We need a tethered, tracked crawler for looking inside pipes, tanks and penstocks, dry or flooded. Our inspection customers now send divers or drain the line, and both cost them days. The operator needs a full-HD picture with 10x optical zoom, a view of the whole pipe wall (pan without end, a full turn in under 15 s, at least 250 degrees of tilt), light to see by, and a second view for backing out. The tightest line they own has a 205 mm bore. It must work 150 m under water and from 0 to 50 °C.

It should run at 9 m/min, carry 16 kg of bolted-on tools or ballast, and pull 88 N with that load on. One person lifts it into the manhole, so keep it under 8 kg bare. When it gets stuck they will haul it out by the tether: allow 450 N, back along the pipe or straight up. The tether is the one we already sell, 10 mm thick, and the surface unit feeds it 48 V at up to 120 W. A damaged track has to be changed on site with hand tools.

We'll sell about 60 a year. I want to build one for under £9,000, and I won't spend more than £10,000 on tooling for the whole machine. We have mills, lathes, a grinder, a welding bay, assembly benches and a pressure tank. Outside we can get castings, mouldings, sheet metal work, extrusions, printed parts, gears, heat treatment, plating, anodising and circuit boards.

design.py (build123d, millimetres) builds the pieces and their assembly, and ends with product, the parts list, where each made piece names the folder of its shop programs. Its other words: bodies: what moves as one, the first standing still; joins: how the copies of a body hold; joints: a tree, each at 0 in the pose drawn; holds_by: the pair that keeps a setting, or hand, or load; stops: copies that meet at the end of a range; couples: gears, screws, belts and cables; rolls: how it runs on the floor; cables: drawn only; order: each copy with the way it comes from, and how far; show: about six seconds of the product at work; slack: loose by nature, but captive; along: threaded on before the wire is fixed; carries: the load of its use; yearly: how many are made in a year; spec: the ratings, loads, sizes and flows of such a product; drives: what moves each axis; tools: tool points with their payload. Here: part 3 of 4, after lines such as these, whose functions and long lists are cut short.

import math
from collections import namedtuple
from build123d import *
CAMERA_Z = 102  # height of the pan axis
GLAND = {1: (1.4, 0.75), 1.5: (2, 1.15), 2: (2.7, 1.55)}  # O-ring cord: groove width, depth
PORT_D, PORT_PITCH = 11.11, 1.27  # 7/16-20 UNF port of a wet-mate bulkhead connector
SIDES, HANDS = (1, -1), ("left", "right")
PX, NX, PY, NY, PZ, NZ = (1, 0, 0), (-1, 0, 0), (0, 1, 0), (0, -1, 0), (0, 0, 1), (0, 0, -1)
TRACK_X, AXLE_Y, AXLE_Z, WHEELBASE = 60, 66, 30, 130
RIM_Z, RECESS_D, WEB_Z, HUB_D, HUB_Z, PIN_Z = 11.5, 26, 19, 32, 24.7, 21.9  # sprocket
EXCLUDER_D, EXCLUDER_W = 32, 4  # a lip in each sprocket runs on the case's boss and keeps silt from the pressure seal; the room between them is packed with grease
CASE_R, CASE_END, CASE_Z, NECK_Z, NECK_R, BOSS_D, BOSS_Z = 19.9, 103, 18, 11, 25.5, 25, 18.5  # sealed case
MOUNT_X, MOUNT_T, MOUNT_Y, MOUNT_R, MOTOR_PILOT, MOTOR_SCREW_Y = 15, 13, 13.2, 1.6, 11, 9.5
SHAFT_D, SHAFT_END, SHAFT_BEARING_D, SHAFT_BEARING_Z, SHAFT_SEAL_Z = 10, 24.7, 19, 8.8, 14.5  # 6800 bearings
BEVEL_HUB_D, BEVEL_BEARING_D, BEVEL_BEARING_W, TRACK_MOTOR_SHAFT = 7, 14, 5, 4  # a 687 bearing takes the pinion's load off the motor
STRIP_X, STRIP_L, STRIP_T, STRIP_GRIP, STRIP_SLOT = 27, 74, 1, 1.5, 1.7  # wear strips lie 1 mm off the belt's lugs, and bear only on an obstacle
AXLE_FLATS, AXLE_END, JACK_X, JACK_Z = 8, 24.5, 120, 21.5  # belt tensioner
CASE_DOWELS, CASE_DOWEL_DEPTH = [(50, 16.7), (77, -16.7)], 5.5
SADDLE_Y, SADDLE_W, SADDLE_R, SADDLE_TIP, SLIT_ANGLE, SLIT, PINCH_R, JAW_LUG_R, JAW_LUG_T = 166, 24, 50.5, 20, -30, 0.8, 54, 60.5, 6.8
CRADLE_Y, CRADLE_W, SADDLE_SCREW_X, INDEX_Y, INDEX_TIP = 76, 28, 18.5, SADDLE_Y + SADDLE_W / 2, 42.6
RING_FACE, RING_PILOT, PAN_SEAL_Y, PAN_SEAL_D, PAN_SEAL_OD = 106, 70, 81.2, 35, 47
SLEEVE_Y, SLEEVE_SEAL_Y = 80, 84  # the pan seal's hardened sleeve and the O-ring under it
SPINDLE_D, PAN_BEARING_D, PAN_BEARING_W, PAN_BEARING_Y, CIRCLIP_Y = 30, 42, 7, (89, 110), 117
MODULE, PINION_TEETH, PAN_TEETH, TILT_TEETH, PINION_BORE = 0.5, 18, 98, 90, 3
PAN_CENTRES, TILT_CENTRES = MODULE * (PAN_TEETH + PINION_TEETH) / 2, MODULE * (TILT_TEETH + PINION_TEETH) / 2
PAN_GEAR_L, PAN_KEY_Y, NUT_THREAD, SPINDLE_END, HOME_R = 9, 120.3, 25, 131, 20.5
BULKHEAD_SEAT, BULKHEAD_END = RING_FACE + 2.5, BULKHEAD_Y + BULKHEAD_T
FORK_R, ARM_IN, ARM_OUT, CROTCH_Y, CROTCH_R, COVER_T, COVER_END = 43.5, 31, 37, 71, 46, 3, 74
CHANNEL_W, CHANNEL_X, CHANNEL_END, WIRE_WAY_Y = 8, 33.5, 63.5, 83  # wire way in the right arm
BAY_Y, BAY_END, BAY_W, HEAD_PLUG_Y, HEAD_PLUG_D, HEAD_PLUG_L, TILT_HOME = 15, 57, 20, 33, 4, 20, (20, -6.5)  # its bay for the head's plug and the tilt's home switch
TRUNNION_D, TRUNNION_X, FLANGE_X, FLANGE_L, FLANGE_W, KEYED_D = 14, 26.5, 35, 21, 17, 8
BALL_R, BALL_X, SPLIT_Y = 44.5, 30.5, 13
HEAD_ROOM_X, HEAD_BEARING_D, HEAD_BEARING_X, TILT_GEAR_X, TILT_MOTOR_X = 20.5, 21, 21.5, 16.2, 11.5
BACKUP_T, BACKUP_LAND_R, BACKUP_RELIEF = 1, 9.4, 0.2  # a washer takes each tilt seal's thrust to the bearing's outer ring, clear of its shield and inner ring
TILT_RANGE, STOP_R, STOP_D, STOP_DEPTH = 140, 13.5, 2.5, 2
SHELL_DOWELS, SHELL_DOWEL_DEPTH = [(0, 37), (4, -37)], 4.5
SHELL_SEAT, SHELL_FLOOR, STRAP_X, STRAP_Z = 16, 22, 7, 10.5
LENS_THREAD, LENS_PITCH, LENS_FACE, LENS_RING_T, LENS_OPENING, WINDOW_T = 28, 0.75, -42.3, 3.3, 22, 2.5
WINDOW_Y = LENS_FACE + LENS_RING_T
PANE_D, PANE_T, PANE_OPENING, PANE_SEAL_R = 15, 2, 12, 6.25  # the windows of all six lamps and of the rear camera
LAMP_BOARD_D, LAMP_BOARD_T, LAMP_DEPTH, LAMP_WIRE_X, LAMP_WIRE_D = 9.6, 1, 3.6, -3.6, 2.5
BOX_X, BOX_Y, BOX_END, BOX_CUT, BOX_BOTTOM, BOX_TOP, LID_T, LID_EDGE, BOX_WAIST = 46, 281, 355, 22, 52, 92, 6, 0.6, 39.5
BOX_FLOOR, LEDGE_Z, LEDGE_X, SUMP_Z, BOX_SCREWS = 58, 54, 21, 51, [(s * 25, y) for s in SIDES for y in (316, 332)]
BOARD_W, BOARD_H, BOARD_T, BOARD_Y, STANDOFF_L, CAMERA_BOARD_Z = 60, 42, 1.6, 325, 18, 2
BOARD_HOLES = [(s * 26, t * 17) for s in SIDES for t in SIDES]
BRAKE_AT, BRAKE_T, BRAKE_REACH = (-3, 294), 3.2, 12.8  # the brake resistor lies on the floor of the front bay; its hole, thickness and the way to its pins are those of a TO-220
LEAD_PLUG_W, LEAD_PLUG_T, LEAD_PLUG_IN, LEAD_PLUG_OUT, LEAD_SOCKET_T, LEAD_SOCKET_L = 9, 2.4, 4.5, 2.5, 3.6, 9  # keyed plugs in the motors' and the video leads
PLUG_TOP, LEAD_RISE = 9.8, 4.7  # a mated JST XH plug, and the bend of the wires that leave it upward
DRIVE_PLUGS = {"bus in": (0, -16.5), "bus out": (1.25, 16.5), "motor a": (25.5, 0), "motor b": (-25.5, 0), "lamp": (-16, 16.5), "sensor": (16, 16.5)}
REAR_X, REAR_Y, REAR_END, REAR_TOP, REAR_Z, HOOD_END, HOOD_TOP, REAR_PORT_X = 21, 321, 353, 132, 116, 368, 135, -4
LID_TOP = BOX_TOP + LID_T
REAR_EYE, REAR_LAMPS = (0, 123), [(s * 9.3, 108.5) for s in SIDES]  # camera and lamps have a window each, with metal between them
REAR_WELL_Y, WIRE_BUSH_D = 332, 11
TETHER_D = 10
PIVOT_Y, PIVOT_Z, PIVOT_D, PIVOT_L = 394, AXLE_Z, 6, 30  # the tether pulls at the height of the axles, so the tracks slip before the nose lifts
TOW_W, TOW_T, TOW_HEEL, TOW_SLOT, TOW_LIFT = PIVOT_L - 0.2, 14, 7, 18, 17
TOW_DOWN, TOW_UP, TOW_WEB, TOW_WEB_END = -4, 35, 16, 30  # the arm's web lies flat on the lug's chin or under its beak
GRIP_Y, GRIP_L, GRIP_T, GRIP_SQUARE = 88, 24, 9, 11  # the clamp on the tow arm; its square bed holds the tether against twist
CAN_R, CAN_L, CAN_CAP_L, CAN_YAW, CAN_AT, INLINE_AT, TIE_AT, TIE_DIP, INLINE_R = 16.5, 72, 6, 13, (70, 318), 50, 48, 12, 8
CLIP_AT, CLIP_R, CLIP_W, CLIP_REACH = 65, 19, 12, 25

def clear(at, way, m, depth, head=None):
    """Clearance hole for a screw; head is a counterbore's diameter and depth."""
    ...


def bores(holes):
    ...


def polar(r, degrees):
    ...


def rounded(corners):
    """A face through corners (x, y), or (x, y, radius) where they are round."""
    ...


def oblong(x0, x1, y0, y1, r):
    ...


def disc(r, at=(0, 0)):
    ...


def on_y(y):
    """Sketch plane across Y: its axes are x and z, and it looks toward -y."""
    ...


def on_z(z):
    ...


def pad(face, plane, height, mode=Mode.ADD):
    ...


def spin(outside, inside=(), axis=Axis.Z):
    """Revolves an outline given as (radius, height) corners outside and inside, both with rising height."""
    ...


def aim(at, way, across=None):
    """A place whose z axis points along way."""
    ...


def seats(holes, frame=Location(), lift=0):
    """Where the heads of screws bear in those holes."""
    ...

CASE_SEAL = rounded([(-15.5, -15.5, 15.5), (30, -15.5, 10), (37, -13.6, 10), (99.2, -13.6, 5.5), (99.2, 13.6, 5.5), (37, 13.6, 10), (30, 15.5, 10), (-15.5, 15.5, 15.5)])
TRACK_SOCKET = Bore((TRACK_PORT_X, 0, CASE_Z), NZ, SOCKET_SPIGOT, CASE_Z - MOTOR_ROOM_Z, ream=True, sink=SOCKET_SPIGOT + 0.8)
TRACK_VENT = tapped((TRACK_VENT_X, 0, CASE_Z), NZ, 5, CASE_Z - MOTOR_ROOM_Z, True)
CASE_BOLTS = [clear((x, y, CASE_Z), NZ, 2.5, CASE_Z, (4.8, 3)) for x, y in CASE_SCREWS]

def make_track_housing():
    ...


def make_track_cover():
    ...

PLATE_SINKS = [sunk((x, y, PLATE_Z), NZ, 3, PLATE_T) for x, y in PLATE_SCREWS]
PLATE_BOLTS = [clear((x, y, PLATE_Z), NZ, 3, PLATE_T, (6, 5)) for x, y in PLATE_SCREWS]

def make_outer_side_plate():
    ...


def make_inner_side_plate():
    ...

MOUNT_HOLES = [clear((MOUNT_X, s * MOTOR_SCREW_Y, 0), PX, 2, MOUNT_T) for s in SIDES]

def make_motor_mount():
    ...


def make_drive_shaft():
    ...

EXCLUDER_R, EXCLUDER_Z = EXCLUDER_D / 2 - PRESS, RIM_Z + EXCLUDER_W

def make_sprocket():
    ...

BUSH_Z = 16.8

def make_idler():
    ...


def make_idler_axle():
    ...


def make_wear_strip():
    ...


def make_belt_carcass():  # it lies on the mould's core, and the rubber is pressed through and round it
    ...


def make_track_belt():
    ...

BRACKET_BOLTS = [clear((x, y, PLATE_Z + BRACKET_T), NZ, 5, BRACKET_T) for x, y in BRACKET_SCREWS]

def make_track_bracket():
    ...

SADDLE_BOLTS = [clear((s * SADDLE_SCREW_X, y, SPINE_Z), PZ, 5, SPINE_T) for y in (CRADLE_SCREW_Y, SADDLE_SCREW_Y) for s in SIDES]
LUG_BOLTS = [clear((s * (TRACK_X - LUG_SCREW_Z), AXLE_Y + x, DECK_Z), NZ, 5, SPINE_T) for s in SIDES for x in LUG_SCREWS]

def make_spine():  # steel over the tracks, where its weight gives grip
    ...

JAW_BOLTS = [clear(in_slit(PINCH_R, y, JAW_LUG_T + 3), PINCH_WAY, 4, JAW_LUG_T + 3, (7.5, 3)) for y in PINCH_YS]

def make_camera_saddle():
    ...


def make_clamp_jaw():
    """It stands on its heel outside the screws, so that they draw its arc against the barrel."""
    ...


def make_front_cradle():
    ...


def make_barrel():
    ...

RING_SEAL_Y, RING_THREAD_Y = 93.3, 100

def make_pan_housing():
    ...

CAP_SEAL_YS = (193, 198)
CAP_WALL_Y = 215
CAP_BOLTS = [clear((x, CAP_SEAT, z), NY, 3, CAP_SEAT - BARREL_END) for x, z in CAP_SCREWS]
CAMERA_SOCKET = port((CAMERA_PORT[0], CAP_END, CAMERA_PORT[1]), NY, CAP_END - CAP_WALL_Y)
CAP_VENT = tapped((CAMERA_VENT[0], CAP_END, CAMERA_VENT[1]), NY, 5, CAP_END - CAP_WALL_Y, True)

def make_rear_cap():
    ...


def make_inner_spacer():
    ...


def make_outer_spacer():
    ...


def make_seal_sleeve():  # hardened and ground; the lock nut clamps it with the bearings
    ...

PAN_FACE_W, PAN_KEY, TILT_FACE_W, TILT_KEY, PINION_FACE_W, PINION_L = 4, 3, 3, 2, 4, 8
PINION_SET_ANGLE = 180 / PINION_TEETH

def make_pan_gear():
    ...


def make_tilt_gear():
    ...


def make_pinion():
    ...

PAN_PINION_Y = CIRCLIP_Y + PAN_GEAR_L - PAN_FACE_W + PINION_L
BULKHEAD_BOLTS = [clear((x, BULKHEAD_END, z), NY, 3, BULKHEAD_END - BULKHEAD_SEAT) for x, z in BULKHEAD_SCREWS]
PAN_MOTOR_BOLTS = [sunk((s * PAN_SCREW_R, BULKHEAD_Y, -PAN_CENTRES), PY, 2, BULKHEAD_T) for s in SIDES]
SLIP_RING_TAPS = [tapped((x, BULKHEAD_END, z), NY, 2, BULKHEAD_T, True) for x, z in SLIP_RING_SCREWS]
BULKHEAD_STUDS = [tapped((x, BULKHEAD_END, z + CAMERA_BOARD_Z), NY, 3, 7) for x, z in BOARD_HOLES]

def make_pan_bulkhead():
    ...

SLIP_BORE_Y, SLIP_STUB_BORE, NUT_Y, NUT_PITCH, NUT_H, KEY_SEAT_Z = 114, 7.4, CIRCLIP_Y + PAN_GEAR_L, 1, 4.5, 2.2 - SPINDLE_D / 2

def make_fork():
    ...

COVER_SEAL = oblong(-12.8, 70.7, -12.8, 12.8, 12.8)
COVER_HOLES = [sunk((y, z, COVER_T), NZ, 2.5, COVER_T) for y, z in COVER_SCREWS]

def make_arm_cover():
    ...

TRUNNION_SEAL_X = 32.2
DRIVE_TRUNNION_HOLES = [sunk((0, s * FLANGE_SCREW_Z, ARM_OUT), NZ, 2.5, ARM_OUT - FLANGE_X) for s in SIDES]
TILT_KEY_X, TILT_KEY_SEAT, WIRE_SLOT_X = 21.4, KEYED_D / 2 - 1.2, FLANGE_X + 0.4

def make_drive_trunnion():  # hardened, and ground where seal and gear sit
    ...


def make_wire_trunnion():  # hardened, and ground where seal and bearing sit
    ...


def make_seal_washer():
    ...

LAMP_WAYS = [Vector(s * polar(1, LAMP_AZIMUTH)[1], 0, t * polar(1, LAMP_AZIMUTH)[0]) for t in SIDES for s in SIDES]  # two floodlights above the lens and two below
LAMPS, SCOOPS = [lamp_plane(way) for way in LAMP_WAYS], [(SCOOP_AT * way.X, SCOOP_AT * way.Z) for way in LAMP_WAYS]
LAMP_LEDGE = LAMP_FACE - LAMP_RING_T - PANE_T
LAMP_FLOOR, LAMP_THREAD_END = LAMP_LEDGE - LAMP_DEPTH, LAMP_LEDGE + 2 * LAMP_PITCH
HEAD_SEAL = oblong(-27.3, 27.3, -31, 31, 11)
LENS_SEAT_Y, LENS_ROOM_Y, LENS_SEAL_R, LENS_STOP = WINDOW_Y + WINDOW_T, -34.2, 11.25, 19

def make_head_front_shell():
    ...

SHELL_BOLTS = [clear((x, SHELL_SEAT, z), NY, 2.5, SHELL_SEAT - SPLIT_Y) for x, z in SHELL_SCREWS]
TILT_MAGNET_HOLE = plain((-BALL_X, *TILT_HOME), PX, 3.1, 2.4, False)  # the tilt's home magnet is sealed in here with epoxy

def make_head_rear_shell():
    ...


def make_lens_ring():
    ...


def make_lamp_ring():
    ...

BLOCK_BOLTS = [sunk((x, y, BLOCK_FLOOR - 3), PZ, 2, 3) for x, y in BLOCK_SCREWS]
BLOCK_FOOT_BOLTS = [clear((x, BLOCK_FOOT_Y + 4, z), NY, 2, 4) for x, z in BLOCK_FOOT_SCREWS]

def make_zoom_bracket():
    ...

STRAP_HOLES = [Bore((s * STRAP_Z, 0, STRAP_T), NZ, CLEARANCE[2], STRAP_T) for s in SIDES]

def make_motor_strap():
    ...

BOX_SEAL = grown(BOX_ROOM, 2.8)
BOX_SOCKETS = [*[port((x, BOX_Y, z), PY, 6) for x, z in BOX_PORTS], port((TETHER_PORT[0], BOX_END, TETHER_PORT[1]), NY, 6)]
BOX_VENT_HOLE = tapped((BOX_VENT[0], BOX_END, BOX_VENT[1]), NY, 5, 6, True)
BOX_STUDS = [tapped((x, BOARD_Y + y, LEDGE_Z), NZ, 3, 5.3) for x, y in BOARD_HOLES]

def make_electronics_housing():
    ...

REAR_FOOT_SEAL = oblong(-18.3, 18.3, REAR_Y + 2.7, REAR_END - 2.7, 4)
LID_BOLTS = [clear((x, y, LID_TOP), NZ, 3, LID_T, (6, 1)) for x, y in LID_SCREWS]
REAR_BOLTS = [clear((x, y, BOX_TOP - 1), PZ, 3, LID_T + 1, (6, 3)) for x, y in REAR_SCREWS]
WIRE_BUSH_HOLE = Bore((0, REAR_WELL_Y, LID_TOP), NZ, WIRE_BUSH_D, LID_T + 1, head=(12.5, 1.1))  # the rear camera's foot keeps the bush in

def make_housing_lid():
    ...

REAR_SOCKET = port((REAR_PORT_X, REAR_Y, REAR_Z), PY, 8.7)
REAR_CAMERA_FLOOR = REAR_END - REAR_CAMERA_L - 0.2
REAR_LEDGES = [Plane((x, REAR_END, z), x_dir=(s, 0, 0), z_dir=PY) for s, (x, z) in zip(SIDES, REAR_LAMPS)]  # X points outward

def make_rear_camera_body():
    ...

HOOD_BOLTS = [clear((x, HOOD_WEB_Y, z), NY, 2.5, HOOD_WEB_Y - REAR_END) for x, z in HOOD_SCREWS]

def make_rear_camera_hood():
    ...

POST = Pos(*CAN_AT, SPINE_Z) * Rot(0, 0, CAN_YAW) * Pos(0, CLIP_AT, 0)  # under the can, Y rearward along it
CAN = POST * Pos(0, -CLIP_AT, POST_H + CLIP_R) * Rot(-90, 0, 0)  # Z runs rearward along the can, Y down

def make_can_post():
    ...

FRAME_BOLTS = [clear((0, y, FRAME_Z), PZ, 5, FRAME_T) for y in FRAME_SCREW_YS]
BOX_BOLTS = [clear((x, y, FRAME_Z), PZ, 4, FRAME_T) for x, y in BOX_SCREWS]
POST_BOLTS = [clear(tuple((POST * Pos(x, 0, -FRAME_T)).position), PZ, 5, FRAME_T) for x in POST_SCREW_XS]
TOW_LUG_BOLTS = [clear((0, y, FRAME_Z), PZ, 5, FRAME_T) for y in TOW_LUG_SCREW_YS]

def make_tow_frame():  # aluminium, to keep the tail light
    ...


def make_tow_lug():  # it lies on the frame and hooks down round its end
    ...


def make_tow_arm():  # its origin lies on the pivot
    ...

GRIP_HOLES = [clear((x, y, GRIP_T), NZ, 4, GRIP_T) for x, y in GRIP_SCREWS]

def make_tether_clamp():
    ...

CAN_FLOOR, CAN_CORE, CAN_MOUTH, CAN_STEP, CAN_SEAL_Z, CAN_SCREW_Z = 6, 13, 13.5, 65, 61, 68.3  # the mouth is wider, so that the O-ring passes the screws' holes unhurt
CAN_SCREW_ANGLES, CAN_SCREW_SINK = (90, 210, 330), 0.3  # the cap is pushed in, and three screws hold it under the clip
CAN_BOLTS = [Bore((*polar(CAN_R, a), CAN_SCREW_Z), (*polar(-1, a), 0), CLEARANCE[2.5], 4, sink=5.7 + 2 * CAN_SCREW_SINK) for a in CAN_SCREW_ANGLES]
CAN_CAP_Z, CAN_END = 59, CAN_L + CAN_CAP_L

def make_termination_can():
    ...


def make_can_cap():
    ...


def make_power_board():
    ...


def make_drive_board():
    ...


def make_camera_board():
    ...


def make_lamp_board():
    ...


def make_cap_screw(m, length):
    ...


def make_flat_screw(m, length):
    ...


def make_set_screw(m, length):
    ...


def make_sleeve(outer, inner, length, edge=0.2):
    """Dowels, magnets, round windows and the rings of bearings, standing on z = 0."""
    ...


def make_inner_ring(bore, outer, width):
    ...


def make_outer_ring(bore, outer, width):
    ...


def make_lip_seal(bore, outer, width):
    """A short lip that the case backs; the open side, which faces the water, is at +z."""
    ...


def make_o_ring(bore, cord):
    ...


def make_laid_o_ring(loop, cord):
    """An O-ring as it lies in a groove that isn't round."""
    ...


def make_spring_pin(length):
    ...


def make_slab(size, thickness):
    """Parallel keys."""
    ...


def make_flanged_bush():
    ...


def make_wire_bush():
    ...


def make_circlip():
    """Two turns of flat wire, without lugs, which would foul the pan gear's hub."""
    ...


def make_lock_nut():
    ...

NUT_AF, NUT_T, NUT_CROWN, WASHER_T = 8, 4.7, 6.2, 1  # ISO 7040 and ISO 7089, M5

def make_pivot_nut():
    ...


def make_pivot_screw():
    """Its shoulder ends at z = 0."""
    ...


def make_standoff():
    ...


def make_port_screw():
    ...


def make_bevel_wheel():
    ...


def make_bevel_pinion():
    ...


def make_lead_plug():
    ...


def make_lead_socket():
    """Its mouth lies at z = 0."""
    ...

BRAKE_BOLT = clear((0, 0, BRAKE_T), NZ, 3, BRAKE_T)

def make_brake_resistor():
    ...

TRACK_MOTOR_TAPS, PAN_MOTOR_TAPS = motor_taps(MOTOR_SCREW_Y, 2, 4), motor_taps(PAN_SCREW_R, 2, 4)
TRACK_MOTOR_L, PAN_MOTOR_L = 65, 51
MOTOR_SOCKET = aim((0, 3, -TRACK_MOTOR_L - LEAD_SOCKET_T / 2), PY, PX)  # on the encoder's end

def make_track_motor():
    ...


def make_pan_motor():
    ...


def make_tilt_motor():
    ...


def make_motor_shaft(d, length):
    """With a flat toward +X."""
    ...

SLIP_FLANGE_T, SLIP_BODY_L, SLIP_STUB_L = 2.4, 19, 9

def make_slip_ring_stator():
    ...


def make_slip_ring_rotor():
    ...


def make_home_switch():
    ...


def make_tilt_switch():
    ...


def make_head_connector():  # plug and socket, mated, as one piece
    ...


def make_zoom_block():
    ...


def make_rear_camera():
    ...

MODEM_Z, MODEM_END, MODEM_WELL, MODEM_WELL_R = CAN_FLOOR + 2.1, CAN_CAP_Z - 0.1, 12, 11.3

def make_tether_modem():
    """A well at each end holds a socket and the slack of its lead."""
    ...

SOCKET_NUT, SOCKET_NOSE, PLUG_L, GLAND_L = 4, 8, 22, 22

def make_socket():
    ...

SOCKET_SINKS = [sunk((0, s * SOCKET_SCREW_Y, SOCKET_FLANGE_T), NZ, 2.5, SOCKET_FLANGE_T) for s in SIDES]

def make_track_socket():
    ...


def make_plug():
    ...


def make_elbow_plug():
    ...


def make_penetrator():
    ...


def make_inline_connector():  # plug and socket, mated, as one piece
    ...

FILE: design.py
def make_cable_tie():
    span, lean = CAN_R + INLINE_R, math.degrees(math.acos((CAN_R - INLINE_R) / (CAN_R + INLINE_R)))
    with BuildPart() as tie:
        with BuildSketch(on_z(-2.4)):
            for more, mode in ((1.2, Mode.ADD), (0, Mode.SUBTRACT)):
                (x0, y0), (x1, y1) = polar(CAN_R + more, lean), polar(INLINE_R + more, lean)
                Circle(CAN_R + more, mode=mode)
                add(disc(INLINE_R + more, (span, 0)), mode=mode)
                add(rounded([(x0, -y0), (span + x1, -y1), (span + x1, y1), (x0, y0)]), mode=mode)
        extrude(amount=4.8)
        with Locations(Rot(0, 0, -lean) * Pos(CAN_R + 3, polar(span / 2, lean)[1], 0)):
            Box(5, 6, 7)  # its head, on the upper run, away from the pipe's wall
    return tie.part


CLIP_BOLT = clear((-CLIP_REACH, CLIP_R - 2, CLIP_AT), PY, 5, 2)


def make_p_clip_band():
    with BuildPart() as band:
        with BuildSketch(on_z(CLIP_AT - CLIP_W / 2)):
            Circle(CLIP_R)
            add(rounded([(0, CLIP_R - 2), (0, CLIP_R), (-CLIP_REACH - 6, CLIP_R), (-CLIP_REACH - 6, CLIP_R - 2)]))
            Circle(CLIP_R - 1, mode=Mode.SUBTRACT)
        extrude(amount=CLIP_W)
        bores([CLIP_BOLT])
    return band.part


def make_p_clip_liner():
    return Pos(0, 0, CLIP_AT - CLIP_W / 2) * make_sleeve(2 * CLIP_R - 2, 2 * CAN_R - 0.6, CLIP_W)


BOOT_NOSE, BOOT_TAIL = -32, 30


def make_tether_boot():
    """The tether's aramid is potted in its head, which bears on the clamp; its square neck takes the twist, and its tail guards the bend."""
    high, wide, end = GRIP_SQUARE / 2, GRIP_SQUARE / 2 - 0.1, GRIP_L / 2 + 0.05
    with BuildPart() as boot:
        spin([(4, BOOT_NOSE), (8, BOOT_NOSE + 9), (8, -end - 0.5), (7.5, -end), (TETHER_D / 2, -end), (TETHER_D / 2, end), (7.5, end), (7.5, end + 4), (TETHER_D / 2 + 0.5, BOOT_TAIL)], axis=Axis.Y)
        pad(oblong(-wide, wide, -high, high, 1), on_y(end), 2 * end)
    return boot.part


# ================================================================ places
FLIP = Rot(180, 0, 0)
TRACKS = [aim((s * TRACK_X, AXLE_Y, AXLE_Z), (s, 0, 0), PY) for s in SIDES]  # left and right; Z points outward
INWARD = [track * FLIP for track in TRACKS]
TRACK_SIDES = [side for pair in zip(TRACKS, INWARD) for side in pair]
CAMERA = Pos(0, 0, CAMERA_Z)
PAN_PINION = CAMERA * aim((0, PAN_PINION_Y, -PAN_CENTRES), NY, NZ)
TILT_PINION = CAMERA * aim((TILT_MOTOR_X + 0.7, TILT_CENTRES, 0), PX, NY)
COVERS = [CAMERA * aim((s * ARM_OUT, 0, 0), (s, 0, 0), PY) for s in SIDES]
TRUNNIONS = [CAMERA * aim((0, 0, 0), (s, 0, 0), PY) for s in SIDES]
LAMP_PLACES = [*[CAMERA * lamp.offset(LAMP_LEDGE).location for lamp in LAMPS], *[ledge.location for ledge in REAR_LEDGES]]  # under the windows: the head's four, then the rear two
PANES = [*LAMP_PLACES, aim((REAR_EYE[0], REAR_END, REAR_EYE[1]), PY, PX)]
TRACK_MOTORS = [track * aim((MOUNT_X + MOUNT_T, 0, 0), NX, PY) for track in TRACKS]
VIDEO_SOCKETS = [aim((6, 315, BOX_TOP - 1 - LEAD_SOCKET_T / 2), NY, PX), CAMERA * aim((-12, CAP_WALL_Y - LEAD_SOCKET_T / 2, -11), NZ, PX)]  # under the lid and in the camera's cap
LEAD_SOCKETS = [*[motor * MOTOR_SOCKET for motor in TRACK_MOTORS], *VIDEO_SOCKETS]
BRAKE = Pos(*BRAKE_AT, BOX_FLOOR)
STRAP = CAMERA * aim((STRAP_X, SHELL_FLOOR, 0), NY, PZ)
SLIP_RING = CAMERA * aim((0, BULKHEAD_END, 0), PY, PX)
POWER_BOARD = Pos(0, BOARD_Y, LEDGE_Z)
BOX_BOARD, CAMERA_BOARD = POWER_BOARD * Pos(0, 0, BOARD_T + STANDOFF_L), CAMERA * aim((0, BULKHEAD_END + STANDOFF_L, CAMERA_BOARD_Z), PY, PX)
TOW_ARM = Pos(0, PIVOT_Y, PIVOT_Z) * Rot(TOW_LIFT, 0, 0)
GRIP = TOW_ARM * Pos(0, GRIP_Y, TOW_T / 2)
PIVOT = TOW_ARM * aim((-PIVOT_L / 2, 0, 0), PX, PY)
TRACK_PORTS = [side * Pos(TRACK_SOCKET.at) for side in INWARD]
PORTS = [*seats(BOX_SOCKETS), *seats([REAR_SOCKET]), *seats([CAMERA_SOCKET], CAMERA)]
TEST_PORTS = [*[side * Pos(TRACK_VENT.at) for side in TRACKS], *seats([BOX_VENT_HOLE]), *seats([CAP_VENT], CAMERA)]
TIE = CAN * Rot(0, 0, TIE_DIP)
INLINE = TIE * Pos(CAN_R + INLINE_R, 0, INLINE_AT)


def on_pan_axis(y, across=NZ):
    return CAMERA * aim((0, y, 0), PY, across)


def in_gland(cord, way=1):
    """From a face to the middle of the O-ring in its groove."""
    return Pos(0, 0, way * GLAND[cord][1] / 2)


def in_groove(start, cord):
    return start + GLAND[cord][0] / 2


def on_each(frames, holes, lift=0):
    return [place for frame in frames for place in seats(holes, frame, lift)]


if __name__ == "__main__":
    track_housing, track_cover, outer_plate, inner_plate = make_track_housing(), make_track_cover(), make_outer_side_plate(), make_inner_side_plate()
    motor_mount, drive_shaft, sprocket, idler, idler_axle = make_motor_mount(), make_drive_shaft(), make_sprocket(), make_idler(), make_idler_axle()
    wear_strip, belt, bracket, bevel_wheel, bevel_pinion = make_wear_strip(), make_track_belt(), make_track_bracket(), make_bevel_wheel(), make_bevel_pinion()
    track_motor, track_motor_shaft, bush, case_seal = make_track_motor(), make_motor_shaft(TRACK_MOTOR_SHAFT, 15), make_flanged_bush(), make_laid_o_ring(CASE_SEAL, 1.5)
    pinion, arm_cover, lamp_ring, lamp_board, carcass, magnet = make_pinion(), make_arm_cover(), make_lamp_ring(), make_lamp_board(), make_belt_carcass(), make_sleeve(3, 0, 2)
    bearings = (BEVEL_HUB_D, BEVEL_BEARING_D, BEVEL_BEARING_W), (SHAFT_D, SHAFT_BEARING_D, 5), (12, HEAD_BEARING_D, 5), (SPINDLE_D, PAN_BEARING_D, PAN_BEARING_W)
    bevel_inner, axle_inner, tilt_inner, pan_inner = [make_inner_ring(*size) for size in bearings]
    bevel_outer, axle_outer, tilt_outer, pan_outer = [make_outer_ring(*size) for size in bearings]
    axle_seal, tilt_seal = make_lip_seal(SHAFT_D, SHAFT_BEARING_D, 4), make_lip_seal(TRUNNION_D, HEAD_BEARING_D, BALL_X - TRUNNION_X - BACKUP_T)
    excluder, seal_washer, lead_plug, lead_socket = make_lip_seal(BOSS_D, EXCLUDER_D, EXCLUDER_W), make_seal_washer(), make_lead_plug(), make_lead_socket()
    pane, pane_seal, cap_seal = make_sleeve(PANE_D, 0, PANE_T, 0.1), make_o_ring(2 * PANE_SEAL_R - 1, 1), make_o_ring(69, 2)
    socket, track_socket, plug, elbow_plug, penetrator, standoff = make_socket(), make_track_socket(), make_plug(), make_elbow_plug(), make_penetrator(), make_standoff()
    port_screw, bonded_seal = make_port_screw(), make_sleeve(9, 5.7, 1, 0.05)
    sprocket_pin, wheel_pin, dowel = make_spring_pin(24), make_spring_pin(14), make_sleeve(2, 0, 10)
    cap_sizes = {2: [5, 6, 8, 16], 2.5: [8, 10, 20], 3: [6, 8, 10, 12, 35], 4: [12, 20], 5: [10, 20, 25]}
    cap = {(m, length): make_cap_screw(m, length) for m, lengths in cap_sizes.items() for length in lengths}
    flat = {size: make_flat_screw(*size) for size in [(2, 6), (2.5, 6), (2.5, 8), (3, 12)]}
    grub = {size: make_set_screw(*size) for size in [(2, 2.5), (3, 16), (4, 8)]}

    assembly = Compound(children=[
        Location() * make_spine(),  # Spine-1
        CAMERA * make_camera_saddle(),  # Camera saddle-1
        CAMERA * make_clamp_jaw(),  # Clamp jaw-1
        CAMERA * aim((INDEX_TIP + 8, INDEX_Y, 0), PX) * grub[4, 8],  # Index screw-1
        CAMERA * make_front_cradle(),  # Front cradle-1
        *[p * cap[5, 20] for p in seats(SADDLE_BOLTS)],  # Saddle screw

        *[p * cap[4, 12] for p in seats(JAW_BOLTS, CAMERA)],  # Pinch screw
        *[p * cap[5, 20] for p in seats(LUG_BOLTS)],  # Lug screw
        *[p * bracket for p in INWARD],  # Track bracket
        *[p * cap[5, 10] for p in on_each(INWARD, BRACKET_BOLTS)],  # Bracket screw
        *[p * track_housing for p in INWARD],  # Track housing
        *[p * track_cover for p in TRACKS],  # Track cover
        *[p * in_gland(1.5) * case_seal for p in INWARD],  # Case O-ring
        *[p * Pos(x, y, -5) * dowel for p in TRACKS for x, y in CASE_DOWELS],  # Case dowel
        *[p * cap[2.5, 20] for p in on_each(TRACKS, CASE_BOLTS)],  # Case screw
        *[p * motor_mount for p in TRACKS],  # Motor mount
        *[p * track_motor for p in TRACK_MOTORS],  # Track motor
        *[p * aim((MOUNT_X + MOUNT_T, 0, 0), NX, PZ) * track_motor_shaft for p in TRACKS],  # Track motor shaft
        *[p * cap[2, 16] for p in on_each(TRACKS, MOUNT_HOLES)],  # Track motor screw
        *[p * aim((0, 0, 0), PX, PZ) * bevel_pinion for p in TRACKS],  # Bevel pinion
        *[p * aim((MOUNT_X, 0, 0), PX) * bevel_inner for p in TRACKS],  # Bevel bearing inner ring
        *[p * aim((MOUNT_X, 0, 0), PX) * bevel_outer for p in TRACKS],  # Bevel bearing outer ring
        *[p * bevel_wheel for p in INWARD],  # Bevel wheel
        *[p * Rot(90, 0, 0) * wheel_pin for p in TRACKS],  # Bevel wheel pin
        *[p * drive_shaft for p in TRACKS],  # Drive shaft
        *[p * Pos(0, 0, SHAFT_BEARING_Z) * axle_inner for p in TRACK_SIDES],  # Axle bearing inner ring
        *[p * Pos(0, 0, SHAFT_BEARING_Z) * axle_outer for p in TRACK_SIDES],  # Axle bearing outer ring
        *[p * Pos(0, 0, SHAFT_SEAL_Z) * axle_seal for p in TRACK_SIDES],  # Axle seal
        *[p * sprocket for p in TRACK_SIDES],  # Sprocket
        *[p * Pos(0, 0, EXCLUDER_Z) * FLIP * excluder for p in TRACK_SIDES],  # Axle excluder
        *[p * Pos(0, 0, PIN_Z) * Rot(90, 0, 0) * sprocket_pin for p in TRACK_SIDES],  # Sprocket pin
        *[p * Pos(WHEELBASE, 0, 0) * idler for p in TRACKS],  # Idler
        *[p * Pos(WHEELBASE, 0, BUSH_Z) * bush for p in TRACK_SIDES],  # Idler bush
        *[p * Pos(WHEELBASE, 0, 0) * idler_axle for p in TRACKS],  # Idler axle
        *[p * aim((JACK_X + 16, 0, JACK_Z), PX) * grub[3, 16] for p in TRACK_SIDES],  # Tension screw
        *[p * aim((STRIP_X, CASE_R, 0), PY, PX) * wear_strip for p in TRACK_SIDES],  # Wear strip
        *[p * belt for p in TRACKS],  # Track belt
        *[p * carcass for p in TRACKS],  # Belt carcass
        *[p * inner_plate for p in INWARD],  # Inner side plate
        *[p * outer_plate for p in TRACKS],  # Outer side plate
        *[p * flat[3, 12] for p in on_each(INWARD, PLATE_SINKS)],  # Plate screw
        *[p * cap[3, 8] for p in on_each(TRACKS, PLATE_BOLTS)],  # Outer plate screw
        CAMERA * make_barrel(),  # Barrel-1
        CAMERA * make_pan_housing(),  # Pan housing-1
        on_pan_axis(in_groove(RING_SEAL_Y, 2)) * make_o_ring(78, 2),  # Barrel O-ring-1
        CAMERA * make_rear_cap(),  # Rear cap-1
        *[on_pan_axis(in_groove(y, 2)) * cap_seal for y in CAP_SEAL_YS],  # Cap O-ring
        *[p * cap[3, 12] for p in seats(CAP_BOLTS, CAMERA)],  # Cap screw
        on_pan_axis(PAN_SEAL_Y + 6) * FLIP * make_lip_seal(PAN_SEAL_D, PAN_SEAL_OD, 6),  # Pan seal-1
        on_pan_axis(SLEEVE_Y) * make_seal_sleeve(),  # Seal sleeve-1
        on_pan_axis(in_groove(SLEEVE_SEAL_Y, 1.5)) * make_o_ring(27.5, 1.5),  # Sleeve O-ring-1
        *[on_pan_axis(y) * pan_inner for y in PAN_BEARING_Y],  # Pan bearing inner ring
        *[on_pan_axis(y) * pan_outer for y in PAN_BEARING_Y],  # Pan bearing outer ring
        on_pan_axis(PAN_BEARING_Y[0] + PAN_BEARING_W) * make_inner_spacer(),  # Inner spacer-1
        on_pan_axis(PAN_BEARING_Y[0] + PAN_BEARING_W) * make_outer_spacer(),  # Outer spacer-1
        on_pan_axis(CIRCLIP_Y, NX) * make_circlip(),  # Circlip-1
        on_pan_axis(CIRCLIP_Y) * make_pan_gear(),  # Pan gear-1
        CAMERA * aim((0, PAN_KEY_Y, KEY_SEAT_Z), NZ, PY) * make_slab((6, PAN_KEY), PAN_KEY),  # Pan key-1
        *[p * magnet for p in (on_pan_axis(NUT_Y - 2) * Pos(-HOME_R, 0, 0), *seats([TILT_MAGNET_HOLE], CAMERA, -TILT_MAGNET_HOLE.depth))],  # Home magnet
        on_pan_axis(NUT_Y, PX) * make_lock_nut(),  # Lock nut-1
        CAMERA * make_pan_bulkhead(),  # Pan bulkhead-1
        *[p * cap[3, 35] for p in seats(BULKHEAD_BOLTS, CAMERA)],  # Bulkhead screw
        CAMERA * aim((0, BULKHEAD_END, -PAN_CENTRES), NY, PX) * make_pan_motor(),  # Pan motor-1
        CAMERA * aim((0, BULKHEAD_END, -PAN_CENTRES), NY, NZ) * make_motor_shaft(PINION_BORE, 13),  # Pan motor shaft-1
        *[p * flat[2, 6] for p in seats(PAN_MOTOR_BOLTS, CAMERA)],  # Pan motor screw
        *[p * Rot(0, 0, -PINION_SET_ANGLE) * pinion for p in (PAN_PINION, TILT_PINION)],  # Pinion
        *[p * aim((3.5, 0, 2), PX) * grub[2, 2.5] for p in (PAN_PINION, TILT_PINION)],  # Pinion set screw
        SLIP_RING * make_slip_ring_stator(),  # Slip ring stator-1
        SLIP_RING * make_slip_ring_rotor(),  # Slip ring rotor-1
        SLIP_RING * Pos(0, 0, 2.5 - SLIP_BODY_L - SLIP_STUB_L) * make_o_ring(5, 1.5),  # Slip ring O-ring-1
        *[p * cap[2, 5] for p in seats(SLIP_RING_TAPS, CAMERA, SLIP_FLANGE_T)],  # Slip ring screw
        CAMERA * aim((0, BULKHEAD_END, HOME_R), PY, PX) * make_home_switch(),  # Home switch-1
        CAMERA * make_fork(),  # Fork-1
        *[p * arm_cover for p in COVERS],  # Arm cover
        COVERS[1] * in_gland(1.5) * make_laid_o_ring(COVER_SEAL, 1.5),  # Cover O-ring-1
        *[p * flat[2.5, 8] for p in on_each(COVERS, COVER_HOLES)],  # Cover screw
        TRUNNIONS[0] * make_drive_trunnion(),  # Drive trunnion-1
        *[p * flat[2.5, 6] for p in seats(DRIVE_TRUNNION_HOLES, TRUNNIONS[0])],  # Trunnion screw
        TRUNNIONS[0] * aim((TILT_KEY_SEAT, 0, TILT_KEY_X), PX, PZ) * make_slab((8, TILT_KEY), TILT_KEY),  # Tilt key-1
        TRUNNIONS[0] * Pos(0, 0, TILT_GEAR_X) * make_tilt_gear(),  # Tilt gear-1
        TRUNNIONS[1] * make_wire_trunnion(),  # Wire trunnion-1
        TRUNNIONS[1] * Pos(0, 0, in_groove(TRUNNION_SEAL_X, 1.5)) * make_o_ring(11.5, 1.5),  # Trunnion O-ring-1
        COVERS[0] * Pos(-STOP_R, 0, -8) * make_sleeve(STOP_D, 0, 8),  # Stop pin-1
        CAMERA * aim((-CHANNEL_X, *TILT_HOME), NX, PY) * make_tilt_switch(),  # Tilt switch-1
        CAMERA * aim((-CHANNEL_X - HEAD_PLUG_D / 2, HEAD_PLUG_Y, 0), PY, PX) * make_head_connector(),  # Head connector-1
        *[p * Pos(0, 0, HEAD_BEARING_X) * tilt_inner for p in TRUNNIONS],  # Tilt bearing inner ring
        *[p * Pos(0, 0, HEAD_BEARING_X) * tilt_outer for p in TRUNNIONS],  # Tilt bearing outer ring
        *[p * Pos(0, 0, TRUNNION_X) * seal_washer for p in TRUNNIONS],  # Seal washer
        *[p * Pos(0, 0, TRUNNION_X + BACKUP_T) * tilt_seal for p in TRUNNIONS],  # Tilt seal
        CAMERA * make_head_front_shell(),  # Head front shell-1
        CAMERA * make_head_rear_shell(),  # Head rear shell-1
        CAMERA * on_y(SPLIT_Y).location * in_gland(1.5, -1) * make_laid_o_ring(HEAD_SEAL, 1.5),  # Head O-ring-1
        *[CAMERA * aim((x, SPLIT_Y - 6, z), PY) * dowel for x, z in SHELL_DOWELS],  # Shell dowel
        *[p * cap[2.5, 8] for p in seats(SHELL_BOLTS, CAMERA)],  # Shell screw
        CAMERA * aim((TILT_MOTOR_X, TILT_CENTRES, 0), PX, NY) * make_tilt_motor(),  # Tilt motor-1
        CAMERA * aim((TILT_MOTOR_X, TILT_CENTRES, 0), PX, NY) * make_motor_shaft(PINION_BORE, 9),  # Tilt motor shaft-1
        STRAP * make_motor_strap(),  # Motor strap-1
        *[p * cap[2, 6] for p in seats(STRAP_HOLES, STRAP)],  # Strap screw
        CAMERA * make_zoom_block(),  # Zoom block-1
        CAMERA * make_zoom_bracket(),  # Zoom bracket-1
        *[p * flat[2, 6] for p in seats(BLOCK_BOLTS, CAMERA)],  # Zoom block screw
        *[p * cap[2, 8] for p in seats(BLOCK_FOOT_BOLTS, CAMERA)],  # Zoom bracket screw
        on_pan_axis(WINDOW_Y) * make_sleeve(27, 0, WINDOW_T),  # Lens window-1
        on_pan_axis(LENS_SEAT_Y) * in_gland(1) * make_o_ring(2 * LENS_SEAL_R - 1, 1),  # Lens O-ring-1
        CAMERA * aim((0, WINDOW_Y, 0), NY, PX) * make_lens_ring(),  # Lens ring-1
        *[p * Pos(0, 0, -LAMP_DEPTH) * lamp_board for p in LAMP_PLACES],  # Lamp board
        *[p * in_gland(1, -1) * pane_seal for p in PANES],  # Window O-ring
        *[p * pane for p in PANES],  # Window
        *[p * Pos(0, 0, PANE_T) * lamp_ring for p in LAMP_PLACES[: len(LAMPS)]],  # Lamp ring
        Location() * make_electronics_housing(),  # Electronics housing-1
        *[p * cap[4, 20] for p in seats(BOX_BOLTS)],  # Housing screw
        BRAKE * make_brake_resistor(),  # Brake resistor-1
        seats([BRAKE_BOLT], BRAKE)[0] * cap[3, 8],  # Resistor screw-1
        POWER_BOARD * make_power_board(),  # Power board-1
        *[p * standoff for p in [*seats(BOX_STUDS, lift=BOARD_T), *seats(BULKHEAD_STUDS, CAMERA)]],  # Standoff
        BOX_BOARD * make_drive_board(),  # Drive board-1
        CAMERA_BOARD * make_camera_board(),  # Camera board-1
        *[p * Pos(x, y, BOARD_T) * cap[3, 6] for p in (BOX_BOARD, CAMERA_BOARD) for x, y in BOARD_HOLES],  # Board screw
        Location() * make_housing_lid(),  # Housing lid-1
        Pos(0, 0, BOX_TOP) * in_gland(1.5, -1) * make_laid_o_ring(BOX_SEAL, 1.5),  # Lid O-ring-1
        *[p * cap[3, 12] for p in seats(LID_BOLTS)],  # Lid screw
        Location() * make_rear_camera_body(),  # Rear camera body-1
        Pos(0, 0, LID_TOP) * in_gland(1.5, -1) * make_laid_o_ring(REAR_FOOT_SEAL, 1.5),  # Foot O-ring-1
        seats([WIRE_BUSH_HOLE])[0] * make_wire_bush(),  # Wire bush-1
        *[p * cap[3, 10] for p in seats(REAR_BOLTS)],  # Foot screw
        aim((REAR_EYE[0], REAR_CAMERA_FLOOR, REAR_EYE[1]), PY, PX) * make_rear_camera(),  # Rear camera-1
        Location() * make_rear_camera_hood(),  # Rear camera hood-1
        *[p * cap[2.5, 10] for p in seats(HOOD_BOLTS)],  # Hood screw
        *[p * lead_socket for p in VIDEO_SOCKETS],  # Video socket
        *[p * lead_plug for p in LEAD_SOCKETS],  # Lead plug
        *[p * socket for p in PORTS],  # Socket
        *[p * track_socket for p in TRACK_PORTS],  # Track socket
        *[p * flat[2.5, 8] for p in on_each(TRACK_PORTS, SOCKET_SINKS)],  # Socket screw
        *[p * Pos(0, 0, SOCKET_NUT) * elbow_plug for p in TRACK_PORTS],  # Elbow plug
        *[p * Pos(0, 0, SOCKET_NUT) * plug for p in PORTS],  # Plug
        *[p * bonded_seal for p in TEST_PORTS],  # Bonded seal
        *[p * Pos(0, 0, 1) * port_screw for p in TEST_PORTS],  # Test port screw
        Location() * make_tow_frame(),  # Tow frame-1
        *[p * cap[5, 20] for p in seats(FRAME_BOLTS)],  # Frame screw
        Location() * make_tow_lug(),  # Tow lug-1
        *[p * cap[5, 25] for p in seats(TOW_LUG_BOLTS)],  # Tow screw
        TOW_ARM * make_tow_arm(),  # Tow arm-1
        PIVOT * make_pivot_screw(),  # Pivot screw-1
        PIVOT * FLIP * make_sleeve(10, 5.3, WASHER_T, 0.05),  # Pivot washer-1
        PIVOT * FLIP * Pos(0, 0, WASHER_T) * make_pivot_nut(),  # Pivot nut-1
        POST * make_can_post(),  # Can post-1
        *[p * cap[5, 20] for p in seats(POST_BOLTS)],  # Post screw
        GRIP * make_tether_boot(),  # Tether boot-1
        GRIP * make_tether_clamp(),  # Tether clamp-1
        *[p * cap[4, 20] for p in seats(GRIP_HOLES, GRIP)],  # Tether clamp screw
        CAN * make_termination_can(),  # Termination can-1
        CAN * make_tether_modem(),  # Tether modem-1
        CAN * make_can_cap(),  # Can cap-1
        CAN * Pos(0, 0, in_groove(CAN_SEAL_Z, 1.5)) * make_o_ring(23.5, 1.5),  # Can O-ring-1
        *[p * flat[2.5, 6] for p in seats(CAN_BOLTS, CAN, -CAN_SCREW_SINK)],  # Can screw
        *[p * penetrator for p in (CAN * FLIP, CAN * Pos(0, 0, CAN_END))],  # Penetrator
        CAN * make_p_clip_band(),  # P-clip band-1
        CAN * make_p_clip_liner(),  # P-clip liner-1
        seats([CLIP_BOLT], CAN)[0] * cap[5, 10],  # Clip screw-1
        INLINE * make_inline_connector(),  # Tether connector-1
        TIE * Pos(0, 0, TIE_AT) * make_cable_tie(),  # Cable tie-1
    ])


# ================================================================ product
GREY_BRONZE, DARK_GREY, BLACK = "#8c8279 anodised aluminium", "#2e2e30 anodised aluminium", "#141414 anodised aluminium"
ALUMINIUM, STAINLESS, ACETAL = "aluminium 6061-T6", "stainless steel 316", "acetal (POM)"


def made(material, finish, *names):
    return {name: {"folder": name.lower().replace(" ", "_"), "material": material, "finish": finish} for name in names}


def standard(size, *names, **more):
    return {name: {"bought": size, **more} for name in names}


def screws(size, *names):
    return standard(size, *names, finish="stainless steel")


def o_ring(size, *names):
    return standard(size, *names, material="rubber NBR", finish="black rubber")


def unit(text, material, finish, grams, **more):
    return {"bought": text, "material": material, "finish": finish, "grams": grams, **more}


def thread(male, d, pitch, start, end):
    return {"male": male, "d": d, "pitch": pitch, "from": list(start), "to": list(end)}


def taps(holes):
    return [thread(False, h.d, h.pitch, h.at, Vector(h.at) + Vector(h.way) * h.thread) for h in holes]


def nth(name, first, last=None):
    return [f"{name}-{k}" for k in range(first, (last or first) + 1)]


def share(name, k, count=1):
    """The copies that belong to track or lamp k, counted from 0."""
    return nth(name, k * count + 1, k * count + count)


def ones(*names):
    return [f"{name}-1" for name in names]


def put(copies, way=None, travel=60, **more):
    return {"put": [copies] if isinstance(copies, str) else copies, **({"from": list(way), "travel": travel} if way else {}), **more}


def group(name, *steps):
    return {"group": name, "steps": list(steps)}


def bearing(name, k):
    return [f"{name} bearing inner ring-{k}", f"{name} bearing outer ring-{k}"]


def facing(place):
    return tuple(Plane(place).z_dir)


def port_steps(k, way):
    return [put(f"Bonded seal-{k}", way, 10), put(f"Test port screw-{k}", way, 15)]


def track_steps(k):
    out, inward, tag = (SIDES[k], 0, 0), (-SIDES[k], 0, 0), HANDS[k]
    one, outer, inner = lambda name: share(name, k), lambda name: f"{name}-{2 * k + 1}", lambda name: f"{name}-{2 * k + 2}"
    return [
        group(f"{tag} cover", put(one("Track cover")), *port_steps(k + 1, out)),
        group(f"{tag} shaft", put(one("Drive shaft")), put(one("Bevel wheel"), inward, 35), put(one("Bevel wheel pin"), PZ, 30), put(bearing("Axle", 2 * k + 2), inward, 20)),
        group(f"{tag} mount", put(one("Motor mount")), put(bearing("Bevel", k + 1), NY, 10), put(one("Bevel pinion"), NY, 15)),
        group(f"{tag} motor", put(one("Track motor") + one("Track motor shaft")), put(one("Lead plug"), inward, 10), put(f"@{tag} mount", NY, 20), put(share("Track motor screw", k, 2), NY, 30)),
        group(f"{tag} idler", put(one("Idler")), put(outer("Idler bush"), out, 15), put(inner("Idler bush"), inward, 15), put(one("Idler axle"), out, 50)),
        group(f"{tag} belt", put(one("Belt carcass")), put(one("Track belt"), out, 40), put(f"@{tag} idler", path=[[0, -WHEELBASE / 2, 0], [SIDES[k] * 50, 0, 0]])),
        *[group(f"{tag} {name} sprocket", put(side("Sprocket")), put(side("Axle excluder"), way, 10)) for name, side, way in (("outer", outer, inward), ("inner", inner, out))],
        group(f"{tag} track", put(one("Track housing")), put(one("Track socket"), inward, 10), put(share("Socket screw", k, 2), inward, 15),
              put(share("Case dowel", k, 2), out, 10), put(one("Case O-ring"), out, 10), put(f"@{tag} shaft", out, 35), put(f"@{tag} motor", out, 20), put(bearing("Axle", 2 * k + 1), out, 20),
              put(f"@{tag} cover", out, 30), put(share("Case screw", k, 6), out, 30), put(outer("Axle seal"), out, 15), put(inner("Axle seal"), inward, 15), put(f"@{tag} inner sprocket", inward, 20),
              put(inner("Sprocket pin"), PZ, 45), put(f"@{tag} belt", out, 55), put(f"@{tag} outer sprocket", out, 20), put(outer("Sprocket pin"), PZ, 45), put(one("Inner side plate"), inward, 20),
              put(share("Plate screw", k, 4), inward, 20), put(share("Wear strip", k, 2), out, 50), put(one("Outer side plate"), out, 20), put(share("Outer plate screw", k, 4), out, 20),
              put(share("Tension screw", k, 2), PY, 45), put(one("Track bracket"), inward, 20), put(share("Bracket screw", k, 4), inward, 30), put(one("Elbow plug"), inward, 30)),
    ]


LAMP_PARTS = ("Lamp board", "Window O-ring", "Window", "Lamp ring")


def lamp_steps(k):
    return [put(share(name, k), facing(LAMP_PLACES[k]), 25) for name in LAMP_PARTS]


def route(corners, d, body="frame", frame=Location()):
    """The points and directions of a cable that is laid along corners, with bends as wide as the legs allow."""
    points = [(frame * Pos(c)).position for c in corners]
    legs = [b - a for a, b in zip(points, points[1:])]
    need = [0, *[math.tan(math.radians(a.get_angle(b)) / 2) for a, b in zip(legs, legs[1:])], 0]
    stations = [(points[0], legs[0])]
    for k in range(1, len(legs)):
        before, after = legs[k - 1].normalized(), legs[k].normalized()
        r = min(legs[k - 1].length / (need[k - 1] + need[k]), legs[k].length / (need[k] + need[k + 1]), 3.2 * d if d < 5 else 6 * d)
        middle = points[k] + (after - before).normalized() * r * (math.hypot(1, need[k]) - 1)
        stations += [(points[k] - before * r * need[k], before), (middle, before + after), (points[k] + after * r * need[k], after)]
    stations.append((points[-1], legs[-1]))
    kept = [s for s, following in zip(stations, stations[1:]) if (following[0] - s[0]).length > 0.5] + stations[-1:]
    return [[body, [round(v, 2) for v in at], [round(v, 3) for v in way.normalized()]] for at, way in kept]


def cable(d, corners, finish="black rubber", body="frame", frame=Location()):
    return {"d": d, "finish": finish, "through": route(corners, d, body, frame)}


def at(place, x=0, y=0, z=0):
    return tuple((place * Pos(x, y, z)).position)


def plugged(board, name, plugs=DRIVE_PLUGS, rise=0):
    """Where a lead leaves its plug on a board."""
    return at(board, *plugs[name], BOARD_T + PLUG_TOP + rise)


def lead(board, name, corners, plugs=DRIVE_PLUGS, d=1.5):
    """A flat lead, given by its thickness, that rises from a plug and goes on along corners."""
    return cable(d, [plugged(board, name, plugs), plugged(board, name, plugs, LEAD_RISE), *corners])


def from_tow_arm(d, corners, finish, count):
    """A cable from the tether's boot; its first count points swing with the arm."""
    return {"d": d, "finish": finish, "through": [["tow arm" if k < count else body, *rest] for k, (body, *rest) in enumerate(route(corners, d))]}


def coiled(start, level, way, corners):
    """From a penetrator of the can to the modem, with so many sixths of a turn of slack in the modem's well."""
    turns = [(*polar(10.5, 60 * k), level + way * 0.3 * k) for k in range(corners)]
    x, y = polar(10, 60 * corners - 5)
    end = MODEM_Z + MODEM_WELL if way > 0 else MODEM_END - MODEM_WELL
    return cable(1.5, [(-2.5, 0, start), (-2.5, 0, level), *turns, (x, y, turns[-1][2]), (x, y, end)], frame=CAN)


def head_cable(d, z, corners):
    """From the plug in the fork's right arm through the hollow trunnion, and round a loop beside the zoom block that takes up the tilt."""
    in_fork = [(-35.5, HEAD_PLUG_Y, z / 2), (-36.7, HEAD_PLUG_Y - 8, z), (-36.7, -1, z), (-29, -1, z)]
    loop = [(LOOP_X, -1, z), (LOOP_X, 10 - z, z), (LOOP_X, 10 - z, 12 - z), (LOOP_X, z - 13, 12 - z), (LOOP_X, z - 13, z - 13)]
    return {"d": d, "finish": "black rubber", "through": route(in_fork, d, "pan", CAMERA) + route([(-24, -1, z), *loop, *corners], d, "head", CAMERA)}


def to_bulkhead(name, x, z, end, **more):
    """From a plug of the camera's board round the board's edge; x and z are where it passes."""
    y, top = BULKHEAD_END + 9, plugged(CAMERA_BOARD, name, rise=LEAD_RISE)
    return lead(CAMERA_BOARD, name, [(x, top[1], CAMERA_Z + z), (x, y, CAMERA_Z + z), at(CAMERA, *end)], **more)


def lamp_wire(k):
    """From the board of head lamp k through its hole to the gap round the zoom block."""
    x, _, z = LAMP_WAYS[k]
    return [*[tuple(LAMPS[k].from_local_coords((LAMP_WIRE_X, 0, LAMP_FLOOR + up))) for up in (0.5, -6)], (math.copysign(7.5, x), -2, math.copysign(19.8, z))]


def rear_lamp_wire(k, y, up):
    x, _, z = at(REAR_LEDGES[k].location, LAMP_WIRE_X)
    return x, y, z + up


def lid_lead(name, lane, over, up, corners, **more):
    """From a plug of the drive board round a loop in the front bay, and back to the lid's bush, where it rises to up: the lid lifts 100 mm with it plugged in."""
    loop = [(lane, over, UPPER_LEADS), (lane, BAY_FRONT, UPPER_LEADS), (lane, BAY_FRONT, BAY_LOW), (lane, BAY_BACK, BAY_LOW), (lane, BAY_BACK, BAY_HIGH), (lane, REAR_WELL_Y - 14, BAY_HIGH)]
    return lead(BOX_BOARD, name, [*loop, (*up[:2], BAY_HIGH), up, *corners], **more)


def in_cap(r, angles, y0, y1):
    """A loose turn in the hollow of the camera's cap, which lets the cap stand 100 mm off the barrel."""
    return [at(CAMERA, polar(r, a)[0], y0 + (y1 - y0) * k / (len(angles) - 1), polar(r, a)[1]) for k, a in enumerate(angles)]


def track_lead(k):
    """From the case's socket once round the encoder to the motor's plug, so that the motor is plugged in outside the case."""
    top, end = CASE_Z + SOCKET_TAIL, MOUNT_X + MOUNT_T + TRACK_MOTOR_L + LEAD_SOCKET_T / 2
    turn = [(89.5, 0, top), (89.5, 0, top - 3.3), (90, 10, top - 3.3), (91.5, 10, -10), (93, -10, -10), (end, -10, 10), (end, 0, 10)]
    return cable(1, [*[at(INWARD[k], *corner) for corner in turn], at(LEAD_SOCKETS[k], z=LEAD_PLUG_OUT)])


PLUG_END, SOCKET_TAIL, LOOP_X = SOCKET_NUT + PLUG_L, -5.4, -17.8

LOWER_LEADS, UPPER_LEADS = [plugged(board, "bus in", rise=LEAD_RISE)[2] for board in (POWER_BOARD, BOX_BOARD)]  # heights at which the leads run over the housing's boards
BAY_FRONT, BAY_BACK, BAY_LOW, BAY_HIGH = 290, 300, 67.5, 86.8  # the service loops in the housing's front bay
(LID_VIDEO, CAP_VIDEO), (LAMP_PLUG_X, LAMP_PLUG_Y), REAR_LAMP_Y = VIDEO_SOCKETS, DRIVE_PLUGS["lamp"], REAR_END - LAMP_DEPTH + LAMP_BOARD_T / 2
TRACK_MOTOR = "planetary gear motor 22 mm, 24 V 14 W, 83:1, 0.9 N m rated, 1.6 N m peak, with encoder and keyed socket"
PAN_MOTOR = "planetary gear motor 16 mm, 24 V 3 W, 370:1, 0.26 N m rated, with encoder and slip clutch at 0.3 N m"
TILT_MOTOR = "micro gear motor N20, 24 V 1 W, 380:1, 0.1 N m, with encoder and slip clutch"
SHAFT_SEAL = "rotary pressure seal {}, spring-loaded lip of filled PTFE in an FKM-covered case, 25 bar"
SLIP_CAPSULE = "capsule slip ring 12.5 mm, 12 circuits 2 A and HD video, gold contacts"
BEVEL_BEARING = "ball bearing 687-ZZ, 7 x 14 x 5"
PAN_BEARING = "thin-section ball bearing 6806-2RS, 30 x 42 x 7"
P_CLIP = "P-clip DIN 3016 33 mm, band 12 wide, rubber-lined stainless, M5"
PORT_THREAD = [thread(True, PORT_D, PORT_PITCH, (0, 0, 0), (0, 0, SOCKET_TAIL))]
COLLAR_THREAD = [thread(False, 12, 1, (0, 0, 0), (0, 0, SOCKET_NOSE + 1.5))]
PAN_AT, TILT_AT = [0, PAN_BEARING_Y[0], CAMERA_Z], [0, 0, CAMERA_Z]
TOW_RANGE = [round(end - TOW_LIFT, 1) for end in (TOW_DOWN, TOW_UP)]
CAMERA_WAY = (polar(1, (180 - SADDLE_TIP + SLIT_ANGLE) / 2)[0], 0, polar(1, (180 - SADDLE_TIP + SLIT_ANGLE) / 2)[1])  # out of the saddle's mouth

pieces = {
    **made(ALUMINIUM, GREY_BRONZE, "Barrel", "Pan housing", "Fork", "Arm cover", "Head front shell", "Head rear shell"),
    **made(ALUMINIUM, DARK_GREY, "Track housing", "Track cover", "Outer side plate", "Inner side plate", "Sprocket", "Track bracket"),
    **made(ALUMINIUM, BLACK, "Rear cap", "Camera saddle", "Clamp jaw", "Front cradle", "Electronics housing", "Housing lid", "Rear camera body", "Rear camera hood", "Termination can", "Can cap"),
    **made(ALUMINIUM, "aluminium", "Motor mount", "Pan bulkhead", "Inner spacer", "Outer spacer", "Zoom bracket", "Tow frame", "Tow lug", "Tow arm", "Can post", "Tether clamp"),
    **made("stainless steel 1.4462", "stainless steel", "Spine"),  # duplex, for the haul by the tether
    **made(STAINLESS, "stainless steel", "Idler axle", "Seal washer", "Lens ring", "Lamp ring", "Motor strap"),
    **made("brass C360", "brass", "Pan gear", "Tilt gear"),
    **made("stainless steel 303", "stainless steel", "Pinion"),
    **made("stainless steel 420", "stainless steel", "Seal sleeve", "Drive shaft", "Drive trunnion", "Wire trunnion"),
    **made(ACETAL, "black plastic", "Idler", "Wear strip"),
    **made("rubber CR", "black rubber", "Track belt"),
    **made("FR4", "green plastic", "Power board", "Drive board", "Camera board"),
    **made("FR4", "white plastic", "Lamp board"),
    **screws("ISO4762 M5x25", "Tow screw"), **screws("ISO4762 M5x20", "Saddle screw", "Lug screw", "Frame screw", "Post screw"), **screws("ISO4762 M5x10", "Bracket screw", "Clip screw"),
    **screws("ISO7380 M5x6", "Test port screw"), **screws("ISO7040 M5", "Pivot nut"), **screws("ISO7089 M5", "Pivot washer"),
    **screws("ISO4762 M4x20", "Housing screw", "Tether clamp screw"), **screws("ISO4762 M4x12", "Pinch screw"),
    **screws("ISO4762 M3x35", "Bulkhead screw"), **screws("ISO4762 M3x12", "Cap screw", "Lid screw"), **screws("ISO4762 M3x10", "Foot screw"),
    **screws("ISO4762 M3x8", "Outer plate screw", "Resistor screw"), **screws("ISO4762 M3x6", "Board screw"),
    **screws("ISO4762 M2.5x20", "Case screw"), **screws("ISO4762 M2.5x10", "Hood screw"), **screws("ISO4762 M2.5x8", "Shell screw"),
    **screws("ISO4762 M2x16", "Track motor screw"), **screws("ISO4762 M2x8", "Zoom bracket screw"),
    **screws("ISO4762 M2x6", "Strap screw"), **screws("ISO4762 M2x5", "Slip ring screw"),
    **screws("ISO10642 M3x12", "Plate screw"), **screws("ISO10642 M2.5x8", "Cover screw", "Socket screw"), **screws("ISO10642 M2.5x6", "Trunnion screw", "Can screw"),
    **screws("ISO10642 M2x6", "Pan motor screw", "Zoom block screw"),
    **screws("ISO4026 M3x16", "Tension screw"), **screws("ISO4026 M2x2.5", "Pinion set screw"),
    **screws("ISO2338 2x10", "Case dowel", "Shell dowel"), **screws("ISO2338 2.5x8", "Stop pin"), **screws("ISO4026 M4x8", "Index screw"), **standard("MAGNET 3x2", "Home magnet"),
    **standard("BEARING 6800", "Axle bearing inner ring", "Axle bearing outer ring"), **standard("BEARING 6801", "Tilt bearing inner ring", "Tilt bearing outer ring"),
    **o_ring("ORING 78x2", "Barrel O-ring"), **o_ring("ORING 69x2", "Cap O-ring"), **o_ring("ORING 27.5x1.5", "Sleeve O-ring"), **o_ring("ORING 23.5x1.5", "Can O-ring"), **o_ring("ORING 21.5x1", "Lens O-ring"),
    **o_ring("ORING 11.5x1.5", "Trunnion O-ring"), **o_ring("ORING 11.5x1", "Window O-ring"), **o_ring("ORING 5x1.5", "Slip ring O-ring"),
    **o_ring("NBR O-ring 84 x 1.5", "Case O-ring"), **o_ring("NBR O-ring 61 x 1.5", "Cover O-ring"), **o_ring("NBR O-ring 66 x 1.5", "Head O-ring"), **o_ring("NBR O-ring 79 x 1.5", "Lid O-ring"),
    **o_ring("NBR O-ring 36 x 1.5", "Foot O-ring"),
    "Bevel bearing inner ring": unit(BEVEL_BEARING, "bearing steel 100Cr6", "steel", 1),
    "Bevel bearing outer ring": unit(BEVEL_BEARING, "bearing steel 100Cr6", "steel", 2),
    "Pan bearing inner ring": unit(PAN_BEARING, "bearing steel 100Cr6", "steel", 9),
    "Pan bearing outer ring": unit(PAN_BEARING, "bearing steel 100Cr6", "steel", 16),
    "Axle seal": unit(SHAFT_SEAL.format("10 x 19 x 4"), "rubber FKM", "black rubber", 1.5),
    "Axle excluder": unit("rotary lip seal 25 x 32 x 4 without spring, for dirt and grease, NBR-covered case", "rubber NBR", "black rubber", 2),
    "Tilt seal": unit(SHAFT_SEAL.format("14 x 21 x 3"), "rubber FKM", "black rubber", 1.1),
    "Pan seal": unit(SHAFT_SEAL.format("35 x 47 x 6"), "rubber FKM", "black rubber", 7),
    "Belt carcass": unit("endless belt carcass 420 x 31 x 1.4, aramid cords on nylon fabric, rubberised, uncured", "rubber CR", "black rubber", 23, flexible=True),
    "Track motor": unit(TRACK_MOTOR, "steel", "steel", 127, threads=taps(TRACK_MOTOR_TAPS)),
    "Track motor shaft": unit(TRACK_MOTOR, "steel", "steel", 2),
    "Pan motor": unit(PAN_MOTOR, "steel", "steel", 50, threads=taps(PAN_MOTOR_TAPS)),
    "Pan motor shaft": unit(PAN_MOTOR, "steel", "steel", 1),
    "Tilt motor": unit(TILT_MOTOR, "steel", "steel", 12),
